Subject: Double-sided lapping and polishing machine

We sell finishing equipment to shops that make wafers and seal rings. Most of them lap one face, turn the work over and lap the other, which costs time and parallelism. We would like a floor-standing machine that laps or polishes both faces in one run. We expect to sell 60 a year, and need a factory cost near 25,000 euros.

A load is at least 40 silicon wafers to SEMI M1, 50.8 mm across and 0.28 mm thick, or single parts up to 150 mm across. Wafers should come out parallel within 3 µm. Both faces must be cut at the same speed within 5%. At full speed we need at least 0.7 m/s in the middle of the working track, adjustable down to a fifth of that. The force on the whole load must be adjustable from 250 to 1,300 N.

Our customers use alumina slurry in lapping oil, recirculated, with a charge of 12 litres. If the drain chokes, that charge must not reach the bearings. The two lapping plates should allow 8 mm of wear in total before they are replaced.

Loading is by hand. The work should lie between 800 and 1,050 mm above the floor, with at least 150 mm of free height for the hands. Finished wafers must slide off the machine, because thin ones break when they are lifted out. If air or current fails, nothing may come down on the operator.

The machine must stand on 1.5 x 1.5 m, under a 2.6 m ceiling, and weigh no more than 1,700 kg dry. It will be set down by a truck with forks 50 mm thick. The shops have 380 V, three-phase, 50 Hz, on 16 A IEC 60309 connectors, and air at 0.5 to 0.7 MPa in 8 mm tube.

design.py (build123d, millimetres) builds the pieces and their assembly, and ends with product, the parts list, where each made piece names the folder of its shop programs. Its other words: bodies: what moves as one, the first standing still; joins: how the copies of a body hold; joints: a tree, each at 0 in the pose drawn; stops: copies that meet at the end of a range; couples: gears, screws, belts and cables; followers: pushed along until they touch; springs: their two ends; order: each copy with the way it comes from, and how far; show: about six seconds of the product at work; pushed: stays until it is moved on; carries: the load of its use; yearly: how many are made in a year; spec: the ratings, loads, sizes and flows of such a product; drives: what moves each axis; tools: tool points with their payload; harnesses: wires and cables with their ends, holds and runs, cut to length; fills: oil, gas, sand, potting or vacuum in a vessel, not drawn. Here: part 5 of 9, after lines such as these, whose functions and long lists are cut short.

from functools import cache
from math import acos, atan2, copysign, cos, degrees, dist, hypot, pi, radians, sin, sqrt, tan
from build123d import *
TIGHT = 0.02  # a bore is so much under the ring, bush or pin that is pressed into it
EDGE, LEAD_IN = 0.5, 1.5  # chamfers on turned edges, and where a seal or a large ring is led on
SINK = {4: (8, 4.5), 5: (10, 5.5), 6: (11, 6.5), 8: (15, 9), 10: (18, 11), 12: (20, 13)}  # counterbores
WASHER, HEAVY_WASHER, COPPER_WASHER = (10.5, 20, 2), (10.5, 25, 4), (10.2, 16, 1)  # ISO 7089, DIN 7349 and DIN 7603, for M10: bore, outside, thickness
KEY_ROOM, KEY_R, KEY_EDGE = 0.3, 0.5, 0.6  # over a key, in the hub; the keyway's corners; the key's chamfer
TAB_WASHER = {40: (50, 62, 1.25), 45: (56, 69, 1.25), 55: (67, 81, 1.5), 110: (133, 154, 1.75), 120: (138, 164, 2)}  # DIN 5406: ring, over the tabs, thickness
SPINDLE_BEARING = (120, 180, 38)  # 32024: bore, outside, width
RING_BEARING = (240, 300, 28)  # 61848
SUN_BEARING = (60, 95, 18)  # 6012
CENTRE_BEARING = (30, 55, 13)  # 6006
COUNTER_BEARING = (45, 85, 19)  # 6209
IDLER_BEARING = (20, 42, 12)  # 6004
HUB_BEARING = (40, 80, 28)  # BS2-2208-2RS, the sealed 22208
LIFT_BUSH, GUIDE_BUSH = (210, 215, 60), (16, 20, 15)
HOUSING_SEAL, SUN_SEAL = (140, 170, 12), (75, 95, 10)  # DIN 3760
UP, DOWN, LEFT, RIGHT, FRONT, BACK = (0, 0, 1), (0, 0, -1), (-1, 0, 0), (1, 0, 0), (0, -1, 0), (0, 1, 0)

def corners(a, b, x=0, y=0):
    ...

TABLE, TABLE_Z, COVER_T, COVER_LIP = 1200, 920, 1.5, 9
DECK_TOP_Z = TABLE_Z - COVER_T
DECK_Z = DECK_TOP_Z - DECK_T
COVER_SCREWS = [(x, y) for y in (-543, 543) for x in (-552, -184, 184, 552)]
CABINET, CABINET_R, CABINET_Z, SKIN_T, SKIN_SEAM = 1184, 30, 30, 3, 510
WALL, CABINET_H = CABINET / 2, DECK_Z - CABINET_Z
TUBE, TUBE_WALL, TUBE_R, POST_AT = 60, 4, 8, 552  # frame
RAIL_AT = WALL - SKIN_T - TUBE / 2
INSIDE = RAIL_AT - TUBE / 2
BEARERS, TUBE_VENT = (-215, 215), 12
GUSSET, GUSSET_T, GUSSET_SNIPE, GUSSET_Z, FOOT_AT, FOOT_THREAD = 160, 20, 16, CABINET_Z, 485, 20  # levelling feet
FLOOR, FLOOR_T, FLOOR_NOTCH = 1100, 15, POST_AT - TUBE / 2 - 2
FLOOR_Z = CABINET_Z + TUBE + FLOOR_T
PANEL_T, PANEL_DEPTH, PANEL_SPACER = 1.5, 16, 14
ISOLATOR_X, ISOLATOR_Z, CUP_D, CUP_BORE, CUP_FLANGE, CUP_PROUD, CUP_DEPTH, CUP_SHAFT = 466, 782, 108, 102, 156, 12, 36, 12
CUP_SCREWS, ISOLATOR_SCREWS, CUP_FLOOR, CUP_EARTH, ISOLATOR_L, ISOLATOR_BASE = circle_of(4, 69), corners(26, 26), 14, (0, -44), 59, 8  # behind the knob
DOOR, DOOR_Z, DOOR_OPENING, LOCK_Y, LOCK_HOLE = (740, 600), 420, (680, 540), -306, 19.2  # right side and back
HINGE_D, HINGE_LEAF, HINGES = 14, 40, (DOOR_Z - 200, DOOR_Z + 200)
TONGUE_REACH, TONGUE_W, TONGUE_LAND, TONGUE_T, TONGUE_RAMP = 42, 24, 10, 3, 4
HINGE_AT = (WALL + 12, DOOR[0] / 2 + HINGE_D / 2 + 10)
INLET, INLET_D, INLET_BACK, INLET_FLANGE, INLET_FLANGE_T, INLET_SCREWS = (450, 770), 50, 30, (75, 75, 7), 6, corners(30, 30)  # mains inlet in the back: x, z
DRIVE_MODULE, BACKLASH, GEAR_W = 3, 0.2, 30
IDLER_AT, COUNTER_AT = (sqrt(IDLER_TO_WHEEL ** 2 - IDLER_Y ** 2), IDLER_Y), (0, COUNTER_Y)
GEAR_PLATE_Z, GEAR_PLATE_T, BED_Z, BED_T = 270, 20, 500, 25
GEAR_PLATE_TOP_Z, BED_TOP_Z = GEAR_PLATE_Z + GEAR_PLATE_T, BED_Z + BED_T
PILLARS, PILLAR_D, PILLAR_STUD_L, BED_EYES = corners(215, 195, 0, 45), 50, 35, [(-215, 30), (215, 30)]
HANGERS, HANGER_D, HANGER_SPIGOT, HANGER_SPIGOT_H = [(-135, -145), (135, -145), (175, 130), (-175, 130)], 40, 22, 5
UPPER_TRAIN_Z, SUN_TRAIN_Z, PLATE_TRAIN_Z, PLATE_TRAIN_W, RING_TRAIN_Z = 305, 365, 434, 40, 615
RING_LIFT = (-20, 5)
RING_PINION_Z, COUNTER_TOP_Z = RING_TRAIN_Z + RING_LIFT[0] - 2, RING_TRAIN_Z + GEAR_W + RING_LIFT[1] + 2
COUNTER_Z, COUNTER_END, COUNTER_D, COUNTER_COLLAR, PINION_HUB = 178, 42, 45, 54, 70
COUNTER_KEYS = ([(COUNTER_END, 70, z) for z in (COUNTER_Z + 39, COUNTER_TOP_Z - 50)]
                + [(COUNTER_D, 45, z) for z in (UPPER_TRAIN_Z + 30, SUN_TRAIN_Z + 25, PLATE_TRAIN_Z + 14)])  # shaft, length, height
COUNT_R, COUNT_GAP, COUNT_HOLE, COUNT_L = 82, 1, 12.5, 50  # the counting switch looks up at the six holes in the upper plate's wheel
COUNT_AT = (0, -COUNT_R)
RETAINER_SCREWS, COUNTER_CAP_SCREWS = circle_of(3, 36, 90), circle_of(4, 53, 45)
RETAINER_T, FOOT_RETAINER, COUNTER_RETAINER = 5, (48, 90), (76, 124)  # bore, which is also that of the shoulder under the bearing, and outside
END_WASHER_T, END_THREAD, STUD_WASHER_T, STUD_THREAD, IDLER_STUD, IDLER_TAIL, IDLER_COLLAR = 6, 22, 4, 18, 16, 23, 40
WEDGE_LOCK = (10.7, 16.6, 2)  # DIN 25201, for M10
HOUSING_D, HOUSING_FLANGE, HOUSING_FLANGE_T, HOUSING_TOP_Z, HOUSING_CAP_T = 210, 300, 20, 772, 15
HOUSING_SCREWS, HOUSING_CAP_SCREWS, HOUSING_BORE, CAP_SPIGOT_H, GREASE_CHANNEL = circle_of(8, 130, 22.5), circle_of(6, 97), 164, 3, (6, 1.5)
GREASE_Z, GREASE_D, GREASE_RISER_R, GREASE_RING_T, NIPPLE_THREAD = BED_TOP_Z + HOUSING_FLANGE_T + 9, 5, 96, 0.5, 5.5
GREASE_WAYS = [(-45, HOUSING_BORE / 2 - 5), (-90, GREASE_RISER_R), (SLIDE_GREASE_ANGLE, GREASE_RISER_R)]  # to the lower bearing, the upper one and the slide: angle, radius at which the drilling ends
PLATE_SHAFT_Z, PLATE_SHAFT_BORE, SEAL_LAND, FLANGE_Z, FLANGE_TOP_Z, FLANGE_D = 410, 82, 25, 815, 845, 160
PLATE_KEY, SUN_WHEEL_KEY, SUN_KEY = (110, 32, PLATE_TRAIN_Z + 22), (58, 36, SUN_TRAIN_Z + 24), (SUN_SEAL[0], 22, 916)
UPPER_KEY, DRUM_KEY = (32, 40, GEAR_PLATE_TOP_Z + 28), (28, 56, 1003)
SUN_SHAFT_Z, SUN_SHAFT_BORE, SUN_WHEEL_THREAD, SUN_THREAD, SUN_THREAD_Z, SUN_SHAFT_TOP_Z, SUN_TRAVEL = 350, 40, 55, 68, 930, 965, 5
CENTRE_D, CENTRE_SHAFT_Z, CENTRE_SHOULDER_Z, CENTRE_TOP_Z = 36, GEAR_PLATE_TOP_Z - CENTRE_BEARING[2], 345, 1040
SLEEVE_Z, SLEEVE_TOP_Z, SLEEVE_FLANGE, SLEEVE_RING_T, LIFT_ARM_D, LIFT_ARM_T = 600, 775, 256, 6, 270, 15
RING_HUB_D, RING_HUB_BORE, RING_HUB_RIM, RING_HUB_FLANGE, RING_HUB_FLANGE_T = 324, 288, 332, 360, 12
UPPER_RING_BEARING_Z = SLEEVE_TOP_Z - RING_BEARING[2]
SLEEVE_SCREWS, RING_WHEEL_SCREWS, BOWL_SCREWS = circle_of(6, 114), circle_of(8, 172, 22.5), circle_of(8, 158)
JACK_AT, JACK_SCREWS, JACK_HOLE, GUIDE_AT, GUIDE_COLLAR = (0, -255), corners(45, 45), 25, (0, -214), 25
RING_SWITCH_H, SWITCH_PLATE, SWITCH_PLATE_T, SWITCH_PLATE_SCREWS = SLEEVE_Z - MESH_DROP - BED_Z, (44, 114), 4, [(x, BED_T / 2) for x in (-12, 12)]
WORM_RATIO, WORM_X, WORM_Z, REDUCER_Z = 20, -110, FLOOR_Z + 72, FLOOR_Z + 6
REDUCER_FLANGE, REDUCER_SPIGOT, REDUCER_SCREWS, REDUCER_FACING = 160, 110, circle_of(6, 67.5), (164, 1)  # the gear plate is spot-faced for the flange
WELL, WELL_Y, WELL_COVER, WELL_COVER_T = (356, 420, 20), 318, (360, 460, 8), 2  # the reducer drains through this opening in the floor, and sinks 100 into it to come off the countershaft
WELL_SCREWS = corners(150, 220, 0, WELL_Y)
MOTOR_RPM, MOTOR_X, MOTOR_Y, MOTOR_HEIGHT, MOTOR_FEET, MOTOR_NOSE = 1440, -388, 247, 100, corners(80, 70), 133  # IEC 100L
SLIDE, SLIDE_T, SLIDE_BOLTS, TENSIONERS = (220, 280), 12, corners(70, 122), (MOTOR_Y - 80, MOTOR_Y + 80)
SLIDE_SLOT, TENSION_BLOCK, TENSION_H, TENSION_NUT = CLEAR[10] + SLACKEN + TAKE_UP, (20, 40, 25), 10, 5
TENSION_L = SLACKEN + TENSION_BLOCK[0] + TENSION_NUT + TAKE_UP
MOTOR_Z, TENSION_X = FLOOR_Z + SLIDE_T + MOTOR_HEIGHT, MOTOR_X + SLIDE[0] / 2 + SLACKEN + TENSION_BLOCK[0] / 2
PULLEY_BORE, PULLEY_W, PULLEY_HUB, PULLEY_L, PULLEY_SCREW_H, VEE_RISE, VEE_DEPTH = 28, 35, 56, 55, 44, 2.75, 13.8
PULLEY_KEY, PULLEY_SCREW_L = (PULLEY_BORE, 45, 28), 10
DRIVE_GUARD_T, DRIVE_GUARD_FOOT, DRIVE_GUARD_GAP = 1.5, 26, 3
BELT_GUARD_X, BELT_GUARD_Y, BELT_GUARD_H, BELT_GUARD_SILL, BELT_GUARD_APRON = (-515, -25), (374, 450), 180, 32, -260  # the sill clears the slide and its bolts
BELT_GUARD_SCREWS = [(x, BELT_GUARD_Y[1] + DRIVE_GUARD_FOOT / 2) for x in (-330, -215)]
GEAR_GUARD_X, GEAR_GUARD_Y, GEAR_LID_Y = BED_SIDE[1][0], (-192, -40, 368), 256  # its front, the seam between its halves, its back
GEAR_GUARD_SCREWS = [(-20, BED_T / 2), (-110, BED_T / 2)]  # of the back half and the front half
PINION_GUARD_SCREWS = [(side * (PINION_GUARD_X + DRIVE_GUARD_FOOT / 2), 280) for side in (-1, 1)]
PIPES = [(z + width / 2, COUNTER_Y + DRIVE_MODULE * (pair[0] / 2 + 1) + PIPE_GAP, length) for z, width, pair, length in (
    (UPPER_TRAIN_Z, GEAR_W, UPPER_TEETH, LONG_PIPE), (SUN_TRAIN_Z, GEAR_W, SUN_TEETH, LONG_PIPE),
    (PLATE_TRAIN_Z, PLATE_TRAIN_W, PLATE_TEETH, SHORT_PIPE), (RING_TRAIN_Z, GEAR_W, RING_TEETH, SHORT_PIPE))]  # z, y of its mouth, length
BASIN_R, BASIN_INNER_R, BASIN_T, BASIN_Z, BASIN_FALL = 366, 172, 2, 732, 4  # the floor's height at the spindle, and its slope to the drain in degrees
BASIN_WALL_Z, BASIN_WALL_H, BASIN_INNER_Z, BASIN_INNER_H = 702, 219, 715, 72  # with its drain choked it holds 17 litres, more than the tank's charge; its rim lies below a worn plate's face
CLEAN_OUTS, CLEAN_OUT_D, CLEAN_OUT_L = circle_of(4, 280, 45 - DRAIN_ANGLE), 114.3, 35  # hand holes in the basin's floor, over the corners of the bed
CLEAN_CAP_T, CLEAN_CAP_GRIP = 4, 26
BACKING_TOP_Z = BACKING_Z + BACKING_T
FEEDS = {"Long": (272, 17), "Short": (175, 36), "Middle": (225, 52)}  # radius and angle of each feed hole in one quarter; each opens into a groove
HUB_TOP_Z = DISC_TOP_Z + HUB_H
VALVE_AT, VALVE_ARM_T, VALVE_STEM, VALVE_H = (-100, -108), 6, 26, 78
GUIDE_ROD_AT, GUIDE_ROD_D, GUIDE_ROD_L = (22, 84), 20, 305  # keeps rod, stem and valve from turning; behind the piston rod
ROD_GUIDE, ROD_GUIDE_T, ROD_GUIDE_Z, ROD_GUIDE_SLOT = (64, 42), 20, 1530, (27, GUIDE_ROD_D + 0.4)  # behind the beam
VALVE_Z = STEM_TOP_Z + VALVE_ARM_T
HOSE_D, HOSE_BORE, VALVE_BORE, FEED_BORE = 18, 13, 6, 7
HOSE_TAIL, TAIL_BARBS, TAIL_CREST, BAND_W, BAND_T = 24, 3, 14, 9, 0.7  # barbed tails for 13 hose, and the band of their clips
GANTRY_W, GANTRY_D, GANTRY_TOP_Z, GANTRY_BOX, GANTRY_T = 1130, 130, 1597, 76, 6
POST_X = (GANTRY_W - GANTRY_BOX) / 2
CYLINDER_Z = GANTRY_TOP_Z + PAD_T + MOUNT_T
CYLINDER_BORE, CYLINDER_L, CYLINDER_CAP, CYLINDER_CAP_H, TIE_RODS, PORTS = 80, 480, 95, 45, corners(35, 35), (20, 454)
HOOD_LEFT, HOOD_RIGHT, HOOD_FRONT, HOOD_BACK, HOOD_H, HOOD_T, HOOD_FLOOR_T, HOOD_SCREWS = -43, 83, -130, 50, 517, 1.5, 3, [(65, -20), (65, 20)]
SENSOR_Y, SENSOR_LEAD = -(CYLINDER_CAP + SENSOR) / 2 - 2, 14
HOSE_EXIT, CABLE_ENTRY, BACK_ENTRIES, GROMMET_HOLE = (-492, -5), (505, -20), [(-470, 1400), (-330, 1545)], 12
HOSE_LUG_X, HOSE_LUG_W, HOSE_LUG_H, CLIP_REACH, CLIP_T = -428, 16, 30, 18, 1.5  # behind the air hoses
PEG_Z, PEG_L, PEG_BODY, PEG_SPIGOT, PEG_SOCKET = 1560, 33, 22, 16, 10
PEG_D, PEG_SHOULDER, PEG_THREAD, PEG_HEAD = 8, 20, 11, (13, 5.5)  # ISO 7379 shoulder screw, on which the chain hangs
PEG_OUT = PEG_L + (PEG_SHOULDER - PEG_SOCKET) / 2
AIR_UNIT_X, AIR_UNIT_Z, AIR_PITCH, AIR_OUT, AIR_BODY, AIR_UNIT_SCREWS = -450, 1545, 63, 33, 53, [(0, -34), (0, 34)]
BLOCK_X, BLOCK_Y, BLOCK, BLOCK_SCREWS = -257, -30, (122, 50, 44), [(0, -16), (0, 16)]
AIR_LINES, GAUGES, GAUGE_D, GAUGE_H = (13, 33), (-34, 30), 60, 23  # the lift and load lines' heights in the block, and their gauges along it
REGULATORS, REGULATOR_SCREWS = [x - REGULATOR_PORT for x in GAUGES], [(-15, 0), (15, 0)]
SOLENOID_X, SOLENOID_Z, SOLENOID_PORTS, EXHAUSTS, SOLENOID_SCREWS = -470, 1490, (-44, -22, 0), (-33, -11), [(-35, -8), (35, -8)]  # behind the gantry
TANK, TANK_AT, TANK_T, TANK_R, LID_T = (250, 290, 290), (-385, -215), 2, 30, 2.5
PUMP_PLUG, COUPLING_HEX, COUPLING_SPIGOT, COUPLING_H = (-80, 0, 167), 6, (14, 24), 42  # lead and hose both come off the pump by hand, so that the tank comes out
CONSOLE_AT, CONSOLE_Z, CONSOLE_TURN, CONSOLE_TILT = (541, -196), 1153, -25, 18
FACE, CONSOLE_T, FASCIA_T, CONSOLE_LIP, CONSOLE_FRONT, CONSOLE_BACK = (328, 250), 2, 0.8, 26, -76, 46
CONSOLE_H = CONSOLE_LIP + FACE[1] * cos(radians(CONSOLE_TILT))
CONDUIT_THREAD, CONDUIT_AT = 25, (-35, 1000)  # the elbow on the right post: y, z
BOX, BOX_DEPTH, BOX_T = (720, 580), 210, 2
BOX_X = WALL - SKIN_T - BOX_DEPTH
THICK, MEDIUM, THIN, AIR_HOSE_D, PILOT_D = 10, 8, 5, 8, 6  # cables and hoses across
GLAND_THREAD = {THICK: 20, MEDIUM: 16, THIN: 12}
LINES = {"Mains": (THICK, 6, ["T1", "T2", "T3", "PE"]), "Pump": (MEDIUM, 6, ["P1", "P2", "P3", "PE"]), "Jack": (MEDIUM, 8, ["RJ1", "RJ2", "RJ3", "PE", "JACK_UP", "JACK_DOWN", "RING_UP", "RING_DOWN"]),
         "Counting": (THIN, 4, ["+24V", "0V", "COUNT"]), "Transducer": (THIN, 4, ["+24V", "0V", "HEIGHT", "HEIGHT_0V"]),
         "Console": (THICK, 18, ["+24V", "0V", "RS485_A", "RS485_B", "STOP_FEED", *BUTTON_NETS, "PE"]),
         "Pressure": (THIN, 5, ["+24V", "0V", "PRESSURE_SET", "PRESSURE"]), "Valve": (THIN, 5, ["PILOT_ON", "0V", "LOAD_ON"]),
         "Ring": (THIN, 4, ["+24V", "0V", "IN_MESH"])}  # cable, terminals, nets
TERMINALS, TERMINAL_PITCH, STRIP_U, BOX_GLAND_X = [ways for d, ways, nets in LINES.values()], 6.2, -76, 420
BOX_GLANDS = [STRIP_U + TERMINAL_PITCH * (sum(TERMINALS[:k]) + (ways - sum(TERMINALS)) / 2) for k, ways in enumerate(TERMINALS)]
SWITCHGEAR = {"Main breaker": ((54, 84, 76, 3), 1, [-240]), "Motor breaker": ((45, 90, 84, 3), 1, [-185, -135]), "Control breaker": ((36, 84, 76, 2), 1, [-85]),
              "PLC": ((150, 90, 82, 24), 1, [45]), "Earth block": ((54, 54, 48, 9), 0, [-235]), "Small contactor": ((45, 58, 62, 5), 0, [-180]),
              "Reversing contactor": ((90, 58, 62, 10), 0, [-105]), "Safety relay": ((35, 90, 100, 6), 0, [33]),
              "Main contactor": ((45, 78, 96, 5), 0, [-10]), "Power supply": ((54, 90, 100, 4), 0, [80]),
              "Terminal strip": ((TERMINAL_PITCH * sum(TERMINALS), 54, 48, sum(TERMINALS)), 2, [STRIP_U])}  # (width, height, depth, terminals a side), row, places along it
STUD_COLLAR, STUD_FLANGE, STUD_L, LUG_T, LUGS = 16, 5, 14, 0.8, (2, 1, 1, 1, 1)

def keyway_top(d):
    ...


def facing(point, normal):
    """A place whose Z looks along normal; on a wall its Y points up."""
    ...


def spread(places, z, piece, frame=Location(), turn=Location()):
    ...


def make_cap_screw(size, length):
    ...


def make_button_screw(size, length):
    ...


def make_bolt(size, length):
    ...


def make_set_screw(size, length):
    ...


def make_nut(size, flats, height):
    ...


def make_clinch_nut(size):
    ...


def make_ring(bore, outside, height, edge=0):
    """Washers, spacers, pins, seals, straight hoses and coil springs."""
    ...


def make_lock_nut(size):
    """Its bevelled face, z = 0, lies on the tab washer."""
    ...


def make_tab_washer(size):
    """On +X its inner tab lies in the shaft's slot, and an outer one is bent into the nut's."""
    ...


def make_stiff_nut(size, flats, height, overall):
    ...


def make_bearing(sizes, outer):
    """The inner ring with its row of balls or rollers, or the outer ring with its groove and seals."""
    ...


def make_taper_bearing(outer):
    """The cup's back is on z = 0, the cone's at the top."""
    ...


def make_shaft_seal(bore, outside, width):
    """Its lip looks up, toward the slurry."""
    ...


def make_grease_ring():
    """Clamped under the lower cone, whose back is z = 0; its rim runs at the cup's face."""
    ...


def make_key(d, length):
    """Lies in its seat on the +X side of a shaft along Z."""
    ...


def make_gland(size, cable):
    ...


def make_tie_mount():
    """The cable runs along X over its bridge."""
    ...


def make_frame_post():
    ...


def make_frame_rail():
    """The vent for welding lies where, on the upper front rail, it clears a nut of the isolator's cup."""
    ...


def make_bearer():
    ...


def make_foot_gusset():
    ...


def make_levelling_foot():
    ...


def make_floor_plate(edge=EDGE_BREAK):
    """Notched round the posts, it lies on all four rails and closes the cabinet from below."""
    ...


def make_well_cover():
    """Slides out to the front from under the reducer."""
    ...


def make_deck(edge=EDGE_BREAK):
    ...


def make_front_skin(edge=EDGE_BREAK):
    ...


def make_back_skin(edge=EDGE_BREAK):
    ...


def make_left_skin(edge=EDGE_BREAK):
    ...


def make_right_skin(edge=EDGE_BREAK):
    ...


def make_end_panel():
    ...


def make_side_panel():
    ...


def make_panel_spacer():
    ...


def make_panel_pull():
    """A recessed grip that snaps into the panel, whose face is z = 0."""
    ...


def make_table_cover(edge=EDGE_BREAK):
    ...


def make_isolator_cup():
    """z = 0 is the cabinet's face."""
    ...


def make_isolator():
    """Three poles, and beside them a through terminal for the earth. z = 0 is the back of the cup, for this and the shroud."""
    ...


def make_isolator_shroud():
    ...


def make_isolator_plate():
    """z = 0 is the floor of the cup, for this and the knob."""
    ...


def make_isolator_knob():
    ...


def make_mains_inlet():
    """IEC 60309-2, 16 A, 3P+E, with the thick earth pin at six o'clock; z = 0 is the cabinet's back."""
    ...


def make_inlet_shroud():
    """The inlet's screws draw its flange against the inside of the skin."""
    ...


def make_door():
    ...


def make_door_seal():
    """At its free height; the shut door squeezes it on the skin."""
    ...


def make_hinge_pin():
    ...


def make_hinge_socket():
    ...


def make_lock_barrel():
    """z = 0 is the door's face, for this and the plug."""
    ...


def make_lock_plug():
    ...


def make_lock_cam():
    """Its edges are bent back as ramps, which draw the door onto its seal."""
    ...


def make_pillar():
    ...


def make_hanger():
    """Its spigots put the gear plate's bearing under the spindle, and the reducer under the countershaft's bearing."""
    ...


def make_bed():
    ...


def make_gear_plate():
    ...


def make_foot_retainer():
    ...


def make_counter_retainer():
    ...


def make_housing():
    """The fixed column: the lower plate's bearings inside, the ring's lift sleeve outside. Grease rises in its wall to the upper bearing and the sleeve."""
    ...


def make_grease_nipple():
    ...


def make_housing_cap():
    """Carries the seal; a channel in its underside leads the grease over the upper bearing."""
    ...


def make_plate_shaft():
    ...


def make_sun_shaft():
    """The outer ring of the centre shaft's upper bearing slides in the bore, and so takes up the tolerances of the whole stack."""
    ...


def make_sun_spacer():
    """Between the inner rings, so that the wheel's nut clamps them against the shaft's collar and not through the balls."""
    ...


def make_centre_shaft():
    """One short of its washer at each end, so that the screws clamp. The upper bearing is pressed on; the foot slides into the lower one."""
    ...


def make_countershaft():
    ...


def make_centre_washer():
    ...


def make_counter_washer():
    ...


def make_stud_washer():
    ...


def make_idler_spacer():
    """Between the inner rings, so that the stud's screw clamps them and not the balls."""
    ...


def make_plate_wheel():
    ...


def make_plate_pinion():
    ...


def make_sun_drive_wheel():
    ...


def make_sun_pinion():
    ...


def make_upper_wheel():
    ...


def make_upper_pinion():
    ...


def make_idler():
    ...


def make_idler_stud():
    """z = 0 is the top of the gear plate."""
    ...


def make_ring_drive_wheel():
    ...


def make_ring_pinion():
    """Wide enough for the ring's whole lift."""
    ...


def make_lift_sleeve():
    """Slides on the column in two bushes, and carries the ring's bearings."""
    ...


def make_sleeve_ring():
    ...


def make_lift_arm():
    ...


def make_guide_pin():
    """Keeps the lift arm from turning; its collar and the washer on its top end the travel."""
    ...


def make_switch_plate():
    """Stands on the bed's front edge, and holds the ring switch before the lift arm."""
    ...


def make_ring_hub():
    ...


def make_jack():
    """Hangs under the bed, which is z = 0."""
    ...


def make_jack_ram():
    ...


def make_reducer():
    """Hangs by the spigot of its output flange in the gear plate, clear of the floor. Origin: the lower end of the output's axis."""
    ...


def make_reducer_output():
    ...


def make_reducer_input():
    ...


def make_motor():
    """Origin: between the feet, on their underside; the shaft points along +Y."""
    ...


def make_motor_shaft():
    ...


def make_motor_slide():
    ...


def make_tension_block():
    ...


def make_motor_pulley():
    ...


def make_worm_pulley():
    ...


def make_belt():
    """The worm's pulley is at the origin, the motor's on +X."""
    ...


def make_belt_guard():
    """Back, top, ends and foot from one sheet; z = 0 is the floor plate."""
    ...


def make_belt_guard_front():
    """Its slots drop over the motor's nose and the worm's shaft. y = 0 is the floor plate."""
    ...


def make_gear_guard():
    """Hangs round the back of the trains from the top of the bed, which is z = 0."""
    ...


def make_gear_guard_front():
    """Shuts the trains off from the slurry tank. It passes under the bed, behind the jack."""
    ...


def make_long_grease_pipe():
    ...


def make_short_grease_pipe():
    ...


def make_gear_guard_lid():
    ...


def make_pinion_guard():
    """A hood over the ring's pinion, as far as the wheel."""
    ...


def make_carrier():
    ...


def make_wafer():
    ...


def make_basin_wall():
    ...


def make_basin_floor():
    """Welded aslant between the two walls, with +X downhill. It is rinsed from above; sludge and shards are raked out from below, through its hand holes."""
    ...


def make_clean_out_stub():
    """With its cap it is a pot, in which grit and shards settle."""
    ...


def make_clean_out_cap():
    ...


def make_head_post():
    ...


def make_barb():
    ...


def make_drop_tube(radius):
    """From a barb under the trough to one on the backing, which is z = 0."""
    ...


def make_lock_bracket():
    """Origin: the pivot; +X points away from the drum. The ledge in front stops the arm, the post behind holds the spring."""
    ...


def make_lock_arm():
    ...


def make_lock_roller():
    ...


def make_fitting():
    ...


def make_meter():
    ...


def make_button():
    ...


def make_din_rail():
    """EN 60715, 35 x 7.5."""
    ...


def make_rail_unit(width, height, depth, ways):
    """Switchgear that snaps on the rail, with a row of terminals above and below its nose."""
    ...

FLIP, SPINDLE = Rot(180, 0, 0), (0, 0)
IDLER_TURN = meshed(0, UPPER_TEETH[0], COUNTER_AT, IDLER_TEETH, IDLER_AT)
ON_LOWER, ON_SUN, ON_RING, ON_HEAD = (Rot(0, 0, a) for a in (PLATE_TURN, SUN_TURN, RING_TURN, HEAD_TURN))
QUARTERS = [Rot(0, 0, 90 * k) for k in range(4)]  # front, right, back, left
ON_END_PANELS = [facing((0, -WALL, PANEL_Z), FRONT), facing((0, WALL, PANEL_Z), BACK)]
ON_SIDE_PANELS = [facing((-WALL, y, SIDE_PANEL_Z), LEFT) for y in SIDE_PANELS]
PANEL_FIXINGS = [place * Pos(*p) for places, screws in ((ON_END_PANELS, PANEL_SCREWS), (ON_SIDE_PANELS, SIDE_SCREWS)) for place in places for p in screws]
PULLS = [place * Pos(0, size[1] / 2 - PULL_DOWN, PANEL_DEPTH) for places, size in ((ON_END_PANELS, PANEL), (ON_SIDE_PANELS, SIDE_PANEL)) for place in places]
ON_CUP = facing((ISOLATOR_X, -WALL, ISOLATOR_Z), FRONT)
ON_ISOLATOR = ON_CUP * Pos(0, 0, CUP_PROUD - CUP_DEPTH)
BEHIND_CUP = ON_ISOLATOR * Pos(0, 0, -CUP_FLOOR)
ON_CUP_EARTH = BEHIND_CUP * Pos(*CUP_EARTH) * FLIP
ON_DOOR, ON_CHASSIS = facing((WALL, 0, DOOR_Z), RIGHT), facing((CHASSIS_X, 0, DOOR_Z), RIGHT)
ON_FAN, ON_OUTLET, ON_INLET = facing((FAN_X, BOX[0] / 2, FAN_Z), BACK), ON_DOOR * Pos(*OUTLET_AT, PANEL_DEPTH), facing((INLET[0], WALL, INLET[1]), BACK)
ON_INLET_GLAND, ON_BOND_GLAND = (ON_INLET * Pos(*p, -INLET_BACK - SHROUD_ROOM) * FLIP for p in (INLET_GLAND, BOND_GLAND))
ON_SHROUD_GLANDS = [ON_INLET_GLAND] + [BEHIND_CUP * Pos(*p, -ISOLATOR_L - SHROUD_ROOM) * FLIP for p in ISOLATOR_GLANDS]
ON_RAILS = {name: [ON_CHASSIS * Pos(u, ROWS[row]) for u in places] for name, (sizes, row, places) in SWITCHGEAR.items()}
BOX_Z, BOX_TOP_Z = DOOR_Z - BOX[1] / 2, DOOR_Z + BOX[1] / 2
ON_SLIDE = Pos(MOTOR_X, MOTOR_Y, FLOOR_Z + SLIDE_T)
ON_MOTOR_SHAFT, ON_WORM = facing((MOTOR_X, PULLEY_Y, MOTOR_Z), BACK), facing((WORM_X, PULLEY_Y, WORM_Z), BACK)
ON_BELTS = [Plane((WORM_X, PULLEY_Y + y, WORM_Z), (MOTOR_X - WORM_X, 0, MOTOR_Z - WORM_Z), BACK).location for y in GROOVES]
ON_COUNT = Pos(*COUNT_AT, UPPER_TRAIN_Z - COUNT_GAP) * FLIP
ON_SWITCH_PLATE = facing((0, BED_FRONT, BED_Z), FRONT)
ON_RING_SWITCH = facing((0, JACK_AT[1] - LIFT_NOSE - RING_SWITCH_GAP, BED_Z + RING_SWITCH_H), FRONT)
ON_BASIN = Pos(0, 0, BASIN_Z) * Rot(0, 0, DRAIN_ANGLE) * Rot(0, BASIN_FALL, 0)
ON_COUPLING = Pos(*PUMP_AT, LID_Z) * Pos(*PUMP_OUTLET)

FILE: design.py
ON_TAILS = [ON_COUPLING * Pos(0, 0, COUPLING_H), Pos(*VALVE_AT, VALVE_Z + VALVE_H - HOSE_TAIL)]
ON_ROD_GUIDE = Pos(GUIDE_ROD_AT[0], GANTRY_D / 2, ROD_GUIDE_Z)
ON_NIPPLES = [Rot(0, 0, angle) * facing((HOUSING_D / 2, 0, GREASE_Z), RIGHT) for angle, r in GREASE_WAYS]
ON_PIPES = [facing((0, y, z), BACK) for z, y, length in PIPES]
ON_PIPE_ENDS = [facing((0, y + length, z), BACK) for z, y, length in PIPES]
ON_TABS = {SPINDLE_BEARING[0]: ON_LOWER * Pos(0, 0, BED_Z - GREASE_RING_T) * FLIP, PLATE_KEY[0]: ON_LOWER * Pos(0, 0, PLATE_TRAIN_Z) * FLIP,
           SUN_WHEEL_THREAD: ON_SUN * Pos(0, 0, SUN_TRAIN_Z) * FLIP, COUNTER_D: Pos(*COUNTER_AT, UPPER_TRAIN_Z) * FLIP, HUB_BEARING[0]: Pos(0, 0, HUB_TOP_Z - HUB_BEARING[2]) * FLIP}
ON_SHAFT_ENDS = [Pos(0, 0, CENTRE_SHAFT_Z) * FLIP, Pos(0, 0, CENTRE_TOP_Z), Pos(*COUNTER_AT, COUNTER_TOP_Z)]
ON_STUD_ENDS = [Pos(*IDLER_AT, UPPER_TRAIN_Z + GEAR_W), Pos(*GUIDE_AT, SLEEVE_Z + RING_LIFT[1])]
ON_FEET = [turn * Pos(POST_X, 0, DECK_TOP_Z) for turn in (QUARTERS[2], QUARTERS[0])]
ON_PEG, CHAIN_Y = facing((0, -GANTRY_D / 2, PEG_Z), FRONT), -GANTRY_D / 2 - PEG_OUT
ON_CHAIN = Pos(0, CHAIN_Y, PEG_Z + PEG_D / 2)
AIR_Y, AIR_REACH = -GANTRY_D / 2 - AIR_OUT, (AIR_PITCH + AIR_BODY) / 2
ON_FILTER, ON_OILER = (Pos(AIR_UNIT_X + side * AIR_PITCH / 2, AIR_Y, AIR_UNIT_Z) for side in (-1, 1))
ON_AIR_GAUGE = ON_FILTER * facing((0, -AIR_BODY / 2, -3), FRONT)
ON_BLOCK = Pos(BLOCK_X, BLOCK_Y, GANTRY_TOP_Z)
ON_HOSE_LUG = facing((HOSE_LUG_X, HOSE_EXIT[1] - HOSE_D / 2 - CLIP_T, GANTRY_TOP_Z + HOSE_LUG_H), BACK)
ON_GAUGES = [ON_BLOCK * facing((x, -BLOCK[1] / 2, GAUGE_H), FRONT) for x in GAUGES]
ON_REGULATORS = [ON_BLOCK * facing((x, BLOCK[1] / 2, GAUGE_H), BACK) * turn for x, turn in zip(REGULATORS, QUARTERS[::2])]
ON_SOLENOID = facing((SOLENOID_X, GANTRY_D / 2, SOLENOID_Z), BACK)
AIR_INLET, AIR_OUTLET = facing((AIR_UNIT_X - AIR_REACH, AIR_Y, AIR_UNIT_Z), LEFT), facing((AIR_UNIT_X + AIR_REACH, AIR_Y, AIR_UNIT_Z), RIGHT)
VALVE_PORTS = [Pos(SOLENOID_X + x, GANTRY_D / 2 + 14, SOLENOID_Z + 18) for x in SOLENOID_PORTS]
PILOT_PORT = VALVE_PORTS[2] * QUARTERS[3]
BLOCK_PORTS = [ON_BLOCK * facing((side * BLOCK[0] / 2, 0, z), (side, 0, 0)) for side in (-1, 1) for z in AIR_LINES]
CYLINDER_PORTS = [facing((-CYLINDER_CAP / 2, 0, CYLINDER_Z + z), LEFT) for z in PORTS]
ON_CONSOLE = Pos(*CONSOLE_AT, CONSOLE_Z) * Rot(0, 0, CONSOLE_TURN)
ON_FACE = ON_CONSOLE * Pos(0, CONSOLE_FRONT, CONSOLE_LIP) * Rot(90 - CONSOLE_TILT, 0, 0) * Pos(0, FACE[1] / 2, 0)
ON_FASCIA, ON_HATCH = ON_FACE * Pos(0, 0, FASCIA_T), ON_CONSOLE * facing((0, CONSOLE_BACK, CONSOLE_H / 2), BACK)
ON_ELBOW = facing((GANTRY_W / 2, *CONDUIT_AT), RIGHT) * Rot(0, 0, -25)
ON_GLANDS = {name: Pos(BOX_GLAND_X, y, BOX_TOP_Z) for name, y in zip(LINES, BOX_GLANDS)}
CABLE_D = {**{name: d for name, (d, ways, nets) in LINES.items()}, "Supply": THICK, "Motor": THICK, "Pilot": PILOT_D}
GLAND_CABLE = {"Large gland": THICK, "Medium gland": MEDIUM, "Small gland": THIN}
GLANDS = {piece: [name for name in LINES if CABLE_D[name] == d] for piece, d in GLAND_CABLE.items()}
ON_GROMMETS = [facing((HOOD_RIGHT, SENSOR_Y, CYLINDER_Z + SENSOR_LEAD), RIGHT), *[facing((x, GANTRY_D / 2, z), BACK) for x, z in BACK_ENTRIES]]
TIE_AT, TIE_Z, TIE_ROW, TIE_ARC, BEAM_TIE = INSIDE + 22, DECK_Z - TUBE, (-250, 0, 250), range(60, -61, -15), 330
PILOT_TIES = [(-320, 1510, 0), (-150, 1560, 30)]  # x, z, the hose's slope; behind the beam
BRIDGES = [("Supply", "Frame rail-6", facing((TIE_AT, -y, TIE_Z), DOWN) * QUARTERS[1]) for y in TIE_ROW]  # welded on, as this cable is always live
TIES = ([("Pump", "Frame rail-5", facing((x, -TIE_AT, TIE_Z), DOWN)) for x in TIE_ROW]
        + [(name, "Electrical box-1", facing((BOX_X, y, z), LEFT) * QUARTERS[1]) for name, y, z in (("Jack", -300, 600), ("Counting", -140, 440), ("Counting", -140, 690))]
        + [("Pilot", "Back arch-1", facing((x, GANTRY_D / 2, z), BACK) * Rot(0, 0, -rise)) for x, z, rise in PILOT_TIES]
        + [("Transducer", "Gantry top-1", Pos(BEAM_TIE, CABLE_ENTRY[1], GANTRY_TOP_Z))]
        + [("Transducer", "Frame rail-6", facing((INSIDE, CABLE_ENTRY[1], TIE_Z + TUBE / 2), LEFT) * QUARTERS[1])]
        + [("Motor", "Frame rail-7", facing((x, TIE_AT, TIE_Z), DOWN)) for x in TIE_ROW]
        + [("Valve", "Frame rail-8", facing((-INSIDE, TIE_ROW[2], TIE_Z + TUBE / 2), RIGHT))]
        + [("Valve", "Frame rail-7", facing((x, INSIDE, TIE_Z + TUBE / 2), FRONT)) for x in TIE_ROW]
        + [("Pressure", "Deck-1", Rot(0, 0, angle) * facing((0, BASIN_R + 80, DECK_Z), DOWN)) for angle in TIE_ARC]
        + [("Ring", "Bed-1", Pos(150, -225, BED_TOP_Z) * Rot(0, 0, 45)), ("Ring", "Electrical box-1", facing((BOX_X, -40, 560), LEFT)),
           ("Ring", "Electrical box-1", facing((BOX_X, BOX_GLANDS[-1], 690), LEFT) * QUARTERS[1])])  # cable, what the mount is stuck on, place

if __name__ == "__main__":
    frame_post, frame_rail, bearer, gusset, foot = make_frame_post(), make_frame_rail(), make_bearer(), make_foot_gusset(), make_levelling_foot()
    end_panel, side_panel, spacer, pull = make_end_panel(), make_side_panel(), make_panel_spacer(), make_panel_pull()
    hinge_pin, hinge_socket, pillar, hanger, tension_block, belt = make_hinge_pin(), make_hinge_socket(), make_pillar(), make_hanger(), make_tension_block(), make_belt()
    carrier, wafer, head_post, barb = make_carrier(), make_wafer(), make_head_post(), make_barb()
    bracket, lock_arm, roller, button, meter = make_lock_bracket(), make_lock_arm(), make_lock_roller(), make_button(), make_meter()
    fitting, tie_mount, din_rail = make_fitting(), make_tie_mount(), make_din_rail()
    switchgear = {name: [place * make_rail_unit(*SWITCHGEAR[name][0]) for place in places] for name, places in ON_RAILS.items()}
    drops = {name: [ON_HEAD * turn * Rot(0, 0, angle) * Pos(0, 0, BACKING_TOP_Z) for turn in QUARTERS] for name, (r, angle) in FEEDS.items()}
    tubes = {name: make_drop_tube(r) for name, (r, angle) in FEEDS.items()}
    tapers = [Pos(0, 0, BED_Z + SPINDLE_BEARING[2]) * FLIP, Pos(0, 0, HOUSING_TOP_Z - SPINDLE_BEARING[2])]
    ring_seats = [Pos(0, 0, z) for z in (RING_TRAIN_Z, UPPER_RING_BEARING_Z)]
    sun_seats = [Pos(0, 0, z) for z in (PLATE_SHAFT_Z, FLANGE_TOP_Z - SUN_BEARING[2])]
    centre_seats = [Pos(0, 0, z) for z in (CENTRE_SHAFT_Z, SUN_SHAFT_TOP_Z - CENTRE_BEARING[2])]
    idler_seats = [Pos(*IDLER_AT, UPPER_TRAIN_Z + z) for z in (0, GEAR_W - IDLER_BEARING[2])]
    counter, jack, tank = Pos(*COUNTER_AT), Pos(*JACK_AT), Pos(*TANK_AT, FLOOR_Z)
    tabs = {size: place * make_tab_washer(size) for size, place in ON_TABS.items()}
    lock_nuts = {size: place * Pos(0, 0, TAB_WASHER[size][2]) * make_lock_nut(size) for size, place in ON_TABS.items()}
    glands = {piece: [ON_GLANDS[name] * make_gland(GLAND_THREAD[d], d) for name in GLANDS[piece]] for piece, d in GLAND_CABLE.items()}
    gland_nuts = {piece: [ON_GLANDS[name] * Pos(0, 0, -BOX_T) * FLIP * make_nut(GLAND_THREAD[d], GLAND_THREAD[d] + 5, 5) for name in GLANDS[piece]] for piece, d in GLAND_CABLE.items()}

    assembly = Compound(children=[
        *[turn * Pos(-POST_AT, -POST_AT, CABINET_Z + CABINET_H / 2) * frame_post for turn in QUARTERS],  # Frame post
        *[turn * Pos(0, -RAIL_AT, z) * Rot(0, 90, 0) * frame_rail for z in (CABINET_Z + TUBE / 2, DECK_Z - TUBE / 2) for turn in QUARTERS],  # Frame rail
        *[Pos(x, 0, CABINET_Z + TUBE / 2) * Rot(90, 0, 0) * bearer for x in BEARERS],  # Bearer
        *[turn * Pos(-INSIDE, -INSIDE, GUSSET_Z) * gusset for turn in QUARTERS],  # Foot gusset
        *spread(corners(FOOT_AT, FOOT_AT), 0, foot),  # Levelling foot
        *spread(corners(FOOT_AT, FOOT_AT), GUSSET_Z, make_nut(FOOT_THREAD, 30, 10), turn=FLIP),  # Foot nut
        Pos(0, 0, FLOOR_Z - FLOOR_T) * make_floor_plate(),  # Floor plate-1
        Pos(0, WELL_Y, FLOOR_Z) * make_well_cover(),  # Well cover-1
        *spread(WELL_SCREWS, FLOOR_Z + WELL_COVER_T, make_button_screw(6, 12)),  # Well cover screw
        Pos(0, 0, DECK_Z) * make_deck(),  # Deck-1
        Pos(0, -WALL, CABINET_Z) * make_front_skin(),  # Front skin-1
        Pos(0, WALL, CABINET_Z) * QUARTERS[2] * make_back_skin(),  # Back skin-1
        facing((-WALL, 0, CABINET_Z), LEFT) * make_left_skin(),  # Left skin-1
        facing((WALL, 0, CABINET_Z), RIGHT) * make_right_skin(),  # Right skin-1
        *[place * end_panel for place in ON_END_PANELS],  # End panel
        *[place * side_panel for place in ON_SIDE_PANELS],  # Side panel
        *[place * spacer for place in PANEL_FIXINGS],  # Panel spacer
        *[place * Pos(0, 0, PANEL_DEPTH) * make_button_screw(6, 25) for place in PANEL_FIXINGS],  # Panel screw
        *[place * Pos(0, 0, -SKIN_T) * FLIP * make_clinch_nut(6) for place in PANEL_FIXINGS],  # Panel nut
        *[place * pull for place in PULLS],  # Panel pull
        Pos(0, 0, TABLE_Z - COVER_LIP) * make_table_cover(),  # Table cover-1
        *spread(COVER_SCREWS, TABLE_Z, make_button_screw(6, 12)),  # Table screw
        ON_CUP * make_isolator_cup(),  # Isolator cup-1
        *spread(CUP_SCREWS, CUP_PROUD - SINK[5][1], make_cap_screw(5, 12), ON_CUP),  # Cup screw
        *spread(CUP_SCREWS, -SKIN_T, make_clinch_nut(5), ON_CUP, FLIP),  # Cup nut
        ON_CUP_EARTH * Pos(0, 0, LUG_T) * make_cap_screw(4, 8),  # Cup earth screw-1
        BEHIND_CUP * make_isolator(),  # Isolator-1
        ON_ISOLATOR * make_isolator_plate(),  # Isolator plate-1
        ON_ISOLATOR * make_isolator_knob(),  # Isolator knob-1
        *spread(ISOLATOR_SCREWS, 5, make_button_screw(4, 25), ON_ISOLATOR),  # Isolator screw
        ON_INLET * make_mains_inlet(),  # Mains inlet-1
        *spread(INLET_SCREWS, INLET_FLANGE_T, make_button_screw(5, 16), ON_INLET),  # Inlet screw
        ON_INLET * make_inlet_shroud(),  # Inlet shroud-1
        BEHIND_CUP * make_isolator_shroud(),  # Isolator shroud-1
        *[place * make_gland(GLAND_THREAD[THICK], THICK) for place in ON_SHROUD_GLANDS],  # Shroud gland
        ON_BOND_GLAND * make_gland(GLAND_THREAD[THIN], THIN),  # Bond gland-1
        ON_DOOR * make_door(),  # Door-1
        ON_DOOR * make_door_seal(),  # Door seal-1
        *[Pos(*HINGE_AT, z) * hinge_pin for z in HINGES],  # Hinge pin
        *[Pos(*HINGE_AT, z) * hinge_socket for z in HINGES],  # Hinge socket
        ON_DOOR * Pos(LOCK_Y, 0, PANEL_DEPTH) * make_lock_barrel(),  # Door lock-1
        ON_DOOR * Pos(LOCK_Y, 0, PANEL_DEPTH) * make_lock_plug(),  # Door lock plug-1
        ON_DOOR * Pos(LOCK_Y, 0, -SKIN_T) * make_lock_cam(),  # Door lock cam-1
        ON_DOOR * Pos(LOCK_Y, 0, -SKIN_T - TONGUE_T) * FLIP * make_button_screw(5, 10),  # Door lock screw-1
        ON_DOOR * Pos(LOCK_Y, 0, PANEL_DEPTH - PANEL_T) * FLIP * make_nut(19, 24, 4),  # Door lock nut-1

        counter * Pos(0, 0, REDUCER_Z) * make_reducer(),  # Reducer-1
        counter * Pos(0, 0, REDUCER_Z) * make_reducer_output(),  # Reducer output-1
        ON_WORM * make_reducer_input(),  # Reducer input-1
        *spread(REDUCER_SCREWS, GEAR_PLATE_TOP_Z, make_cap_screw(10, 35), counter),  # Reducer screw
        ON_SLIDE * Pos(0, 0, -SLIDE_T) * make_motor_slide(),  # Motor slide-1
        *spread(SLIDE_BOLTS, 0, make_ring(*WASHER), ON_SLIDE),  # Slide washer
        *spread(SLIDE_BOLTS, WASHER[2], make_bolt(10, 25), ON_SLIDE),  # Slide bolt
        *[Pos(TENSION_X, y, FLOOR_Z) * tension_block for y in TENSIONERS],  # Tension block
        *[facing((MOTOR_X + SLIDE[0] / 2 + TENSION_L, y, FLOOR_Z + TENSION_H), RIGHT) * make_bolt(10, TENSION_L) for y in TENSIONERS],  # Tension bolt
        *[facing((TENSION_X + TENSION_BLOCK[0] / 2, y, FLOOR_Z + TENSION_H), RIGHT) * make_nut(10, 16, TENSION_NUT) for y in TENSIONERS],  # Tension nut
        ON_SLIDE * make_motor(),  # Motor-1
        ON_MOTOR_SHAFT * make_motor_shaft(),  # Motor shaft-1
        *spread(MOTOR_FEET, 14, make_bolt(10, 25), ON_SLIDE),  # Motor bolt
        ON_MOTOR_SHAFT * make_motor_pulley(),  # Motor pulley-1
        ON_WORM * make_worm_pulley(),  # Worm pulley-1
        *[place * Pos(0, 0, PULLEY_KEY[2]) * make_key(*PULLEY_KEY[:2]) for place in (ON_MOTOR_SHAFT, ON_WORM)],  # Pulley key
        *[place * facing((keyway_top(PULLEY_BORE) - KEY_ROOM + PULLEY_SCREW_L, 0, PULLEY_SCREW_H), RIGHT) * make_set_screw(6, PULLEY_SCREW_L) for place in (ON_MOTOR_SHAFT, ON_WORM)],  # Pulley set screw
        *[place * belt for place in ON_BELTS],  # Belt
        Pos(0, 0, FLOOR_Z) * make_belt_guard(),  # Belt guard-1
        facing((0, BELT_GUARD_Y[0], FLOOR_Z), FRONT) * make_belt_guard_front(),  # Belt guard front-1
        *spread(BELT_GUARD_SCREWS, FLOOR_Z + DRIVE_GUARD_T, make_cap_screw(6, 12)),  # Belt guard screw
        *spread(PILLARS, FLOOR_Z, pillar),  # Pillar
        *spread(PILLARS, FLOOR_Z - FLOOR_T + 1, make_ring(0, 12, PILLAR_STUD_L)),  # Pillar stud
        Pos(0, 0, BED_Z) * make_bed(),  # Bed-1
        *spread(PILLARS, BED_TOP_Z, make_cap_screw(16, 55)),  # Bed screw
        *spread(HANGERS, GEAR_PLATE_TOP_Z, hanger),  # Hanger
        *spread(HANGERS, BED_TOP_Z, make_cap_screw(12, 45)),  # Hanger screw
        Pos(0, 0, GEAR_PLATE_Z) * make_gear_plate(),  # Gear plate-1
        *spread(HANGERS, GEAR_PLATE_Z, make_cap_screw(12, 40), turn=FLIP),  # Gear plate screw
        Pos(0, 0, BED_Z) * make_housing(),  # Housing-1
        *spread(HOUSING_SCREWS, BED_TOP_Z + HOUSING_FLANGE_T, make_cap_screw(12, 40)),  # Housing screw
        *[place * make_grease_nipple() for place in ON_NIPPLES],  # Grease nipple
        Pos(0, 0, HOUSING_TOP_Z) * make_housing_cap(),  # Housing cap-1
        *spread(HOUSING_CAP_SCREWS, HOUSING_TOP_Z + HOUSING_CAP_T - SINK[6][1], make_cap_screw(6, 20)),  # Housing cap screw
        Pos(0, 0, HOUSING_TOP_Z + HOUSING_CAP_T - HOUSING_SEAL[2]) * make_shaft_seal(*HOUSING_SEAL),  # Housing seal-1
        *[place * make_taper_bearing(True) for place in tapers],  # Spindle bearing cup
        *[place * make_taper_bearing(False) for place in tapers],  # Spindle bearing cone
        ON_LOWER * Pos(0, 0, PLATE_SHAFT_Z) * make_plate_shaft(),  # Plate shaft-1
        Pos(0, 0, BED_Z) * make_grease_ring(),  # Grease ring-1
        tabs[SPINDLE_BEARING[0]],  # Spindle tab washer-1
        lock_nuts[SPINDLE_BEARING[0]],  # Spindle nut-1
        ON_LOWER * Pos(0, 0, PLATE_KEY[2]) * make_key(*PLATE_KEY[:2]),  # Plate wheel key-1
        ON_LOWER * Pos(0, 0, PLATE_TRAIN_Z) * make_plate_wheel(),  # Plate wheel-1
        tabs[PLATE_KEY[0]],  # Plate wheel tab washer-1
        lock_nuts[PLATE_KEY[0]],  # Plate wheel nut-1
        *[place * make_bearing(SUN_BEARING, True) for place in sun_seats],  # Sun bearing outer
        *[place * make_bearing(SUN_BEARING, False) for place in sun_seats],  # Sun bearing inner
        ON_SUN * Pos(0, 0, SUN_SHAFT_Z) * make_sun_shaft(),  # Sun shaft-1
        Pos(0, 0, PLATE_SHAFT_Z + SUN_BEARING[2]) * make_sun_spacer(),  # Sun spacer-1
        ON_SUN * Pos(0, 0, SUN_WHEEL_KEY[2]) * make_key(*SUN_WHEEL_KEY[:2]),  # Sun wheel key-1
        ON_SUN * Pos(0, 0, SUN_TRAIN_Z) * make_sun_drive_wheel(),  # Sun drive wheel-1
        tabs[SUN_WHEEL_THREAD],  # Sun wheel tab washer-1
        lock_nuts[SUN_WHEEL_THREAD],  # Sun wheel nut-1
        *[place * make_bearing(CENTRE_BEARING, True) for place in centre_seats],  # Centre bearing outer
        *[place * make_bearing(CENTRE_BEARING, False) for place in centre_seats],  # Centre bearing inner

        ON_HEAD * Pos(0, 0, CENTRE_SHAFT_Z) * make_centre_shaft(),  # Centre shaft-1
        ON_HEAD * Pos(0, 0, UPPER_KEY[2]) * make_key(*UPPER_KEY[:2]),  # Upper wheel key-1
        ON_HEAD * Pos(0, 0, UPPER_TRAIN_Z) * make_upper_wheel(),  # Upper wheel-1
        *[place * make_centre_washer() for place in ON_SHAFT_ENDS[:2]],  # Centre washer
        *[place * Pos(0, 0, END_WASHER_T) * make_ring(*WEDGE_LOCK) for place in ON_SHAFT_ENDS],  # Shaft end lock washer
        *[place * Pos(0, 0, END_WASHER_T + WEDGE_LOCK[2]) * make_cap_screw(10, 25) for place in ON_SHAFT_ENDS],  # Shaft end screw
        Pos(0, 0, GEAR_PLATE_TOP_Z) * make_foot_retainer(),  # Foot retainer-1
        *spread(RETAINER_SCREWS, GEAR_PLATE_TOP_Z + RETAINER_T, make_cap_screw(5, 16)),  # Foot retainer screw
        counter * Pos(0, 0, COUNTER_Z) * make_countershaft(),  # Countershaft-1
        counter * Pos(0, 0, BED_TOP_Z - COUNTER_BEARING[2]) * make_bearing(COUNTER_BEARING, True),  # Counter bearing outer-1
        counter * Pos(0, 0, BED_TOP_Z - COUNTER_BEARING[2]) * make_bearing(COUNTER_BEARING, False),  # Counter bearing inner-1
        counter * Pos(0, 0, BED_TOP_Z) * make_counter_retainer(),  # Counter retainer-1
        *spread(COUNTER_CAP_SCREWS, BED_TOP_Z + RETAINER_T, make_cap_screw(6, 16), counter),  # Counter retainer screw
        *[counter * Pos(0, 0, z) * make_key(d, length) for d, length, z in COUNTER_KEYS[:2]],  # Counter end key
        *[counter * Pos(0, 0, z) * make_key(d, length) for d, length, z in COUNTER_KEYS[2:]],  # Pinion key
        counter * Pos(0, 0, PLATE_TRAIN_Z) * make_plate_pinion(),  # Plate pinion-1
        counter * Pos(0, 0, SUN_TRAIN_Z) * make_sun_pinion(),  # Sun pinion-1
        counter * Pos(0, 0, UPPER_TRAIN_Z) * make_upper_pinion(),  # Upper pinion-1
        tabs[COUNTER_D],  # Pinion tab washer-1
        lock_nuts[COUNTER_D],  # Pinion nut-1
        counter * Pos(0, 0, BED_TOP_Z) * make_ring_pinion(),  # Ring pinion-1
        counter * Pos(0, 0, COUNTER_TOP_Z) * make_counter_washer(),  # Counter washer-1
        Pos(*IDLER_AT, GEAR_PLATE_TOP_Z) * make_idler_stud(),  # Idler stud-1
        Pos(*IDLER_AT, GEAR_PLATE_Z) * FLIP * make_stiff_nut(16, 24, 14.8, 19.6),  # Idler nut-1
        Pos(*IDLER_AT, UPPER_TRAIN_Z) * Rot(0, 0, IDLER_TURN) * make_idler(),  # Idler-1
        *[place * make_bearing(IDLER_BEARING, True) for place in idler_seats],  # Idler bearing outer
        *[place * make_bearing(IDLER_BEARING, False) for place in idler_seats],  # Idler bearing inner
        Pos(*IDLER_AT, UPPER_TRAIN_Z + IDLER_BEARING[2]) * make_idler_spacer(),  # Idler spacer-1
        *[place * make_stud_washer() for place in ON_STUD_ENDS],  # Stud washer
        *[place * Pos(0, 0, STUD_WASHER_T) * make_cap_screw(8, 16) for place in ON_STUD_ENDS],  # Stud screw
        ON_COUNT * make_ring(0, 12, COUNT_L),  # Counting switch-1
        *[Pos(*COUNT_AT, GEAR_PLATE_Z) * side * make_nut(12, 17, 4) for side in (Pos(0, 0, GEAR_PLATE_T), FLIP)],  # Counting switch nut
        Pos(0, 0, SLEEVE_Z) * make_lift_sleeve(),  # Lift sleeve-1
        *[Pos(0, 0, z) * make_ring(*LIFT_BUSH, EDGE) for z in (SLEEVE_Z, SLEEVE_TOP_Z - LIFT_BUSH[2])],  # Lift bush
        Pos(0, 0, SLEEVE_Z - LIFT_ARM_T) * make_lift_arm(),  # Lift arm-1
        Pos(*GUIDE_AT, SLEEVE_Z - LIFT_ARM_T) * make_ring(GUIDE_BUSH[0], GUIDE_BUSH[1] + 2 * TIGHT, GUIDE_BUSH[2], EDGE),  # Guide bush-1
        *spread(SLEEVE_SCREWS, SLEEVE_Z - LIFT_ARM_T + SINK[6][1], make_cap_screw(6, 20), turn=FLIP),  # Sleeve screw
        Pos(*GUIDE_AT, BED_TOP_Z) * make_guide_pin(),  # Guide pin-1
        *[place * make_bearing(RING_BEARING, True) for place in ring_seats],  # Ring bearing outer
        *[place * make_bearing(RING_BEARING, False) for place in ring_seats],  # Ring bearing inner
        Pos(0, 0, SLEEVE_TOP_Z) * make_sleeve_ring(),  # Sleeve ring-1
        *spread(SLEEVE_SCREWS, SLEEVE_TOP_Z + SLEEVE_RING_T, make_cap_screw(6, 16)),  # Sleeve ring screw
        ON_RING * Pos(0, 0, RING_TRAIN_Z) * make_ring_hub(),  # Ring hub-1
        ON_RING * Pos(0, 0, RING_TRAIN_Z) * make_ring_drive_wheel(),  # Ring drive wheel-1
        *spread(RING_WHEEL_SCREWS, RING_TRAIN_Z + GEAR_W + RING_HUB_FLANGE_T, make_cap_screw(6, 25), ON_RING),  # Ring wheel screw
        jack * Pos(0, 0, BED_Z) * make_jack(),  # Jack-1
        jack * Pos(0, 0, BED_Z) * make_jack_ram(),  # Jack ram-1
        *spread(JACK_SCREWS, BED_TOP_Z, make_cap_screw(8, 35), jack),  # Jack screw
        jack * Pos(0, 0, SLEEVE_Z) * make_stiff_nut(12, 18, 10.8, 14.4),  # Jack nut-1
        ON_SWITCH_PLATE * make_switch_plate(),  # Switch plate-1
        *spread(SWITCH_PLATE_SCREWS, SWITCH_PLATE_T, make_cap_screw(6, 16), ON_SWITCH_PLATE),  # Switch plate screw
        ON_RING_SWITCH * make_ring(0, 12, COUNT_L),  # Ring switch-1
        *[ON_SWITCH_PLATE * Pos(0, RING_SWITCH_H) * side * make_nut(12, 17, 4) for side in (Pos(0, 0, SWITCH_PLATE_T), FLIP)],  # Ring switch nut
        Pos(0, 0, BED_TOP_Z) * make_gear_guard(),  # Gear guard-1
        Pos(0, 0, BED_TOP_Z) * make_gear_guard_lid(),  # Gear guard lid-1
        Pos(0, 0, BED_TOP_Z) * make_gear_guard_front(),  # Gear guard front-1
        *[Pos(0, 0, BED_Z) * facing((side * (GEAR_GUARD_X + DRIVE_GUARD_T), *p), (side, 0, 0)) * make_cap_screw(6, 12) for side in (-1, 1) for p in GEAR_GUARD_SCREWS],  # Gear guard screw
        *[place * make_long_grease_pipe() for place in ON_PIPES[:2]],  # Long grease pipe
        *[place * make_short_grease_pipe() for place in ON_PIPES[2:]],  # Short grease pipe
        *[place * make_grease_nipple() for place in ON_PIPE_ENDS],  # Pipe nipple
        Pos(0, 0, BED_TOP_Z + DRIVE_GUARD_T) * make_pinion_guard(),  # Pinion guard-1
        *spread(PINION_GUARD_SCREWS, BED_TOP_Z + 2 * DRIVE_GUARD_T, make_cap_screw(6, 12)),  # Pinion guard screw

        ON_BASIN * make_basin_floor(),  # Basin floor-1
        *spread(CLEAN_OUTS, -CLEAN_OUT_L, make_clean_out_stub(), ON_BASIN),  # Clean-out stub
        *spread(CLEAN_OUTS, -CLEAN_OUT_L, make_clean_out_cap(), ON_BASIN),  # Clean-out cap
        *spread(CLEAN_OUTS, 8 - CLEAN_OUT_L, make_ring(CLEAN_OUT_D + 2 * CLEAN_CAP_T, CLEAN_OUT_D + 2 * (CLEAN_CAP_T + BAND_T), 12), ON_BASIN),  # Clean-out clip
        Pos(0, 0, BASIN_WALL_Z) * make_basin_wall(),  # Basin wall-1
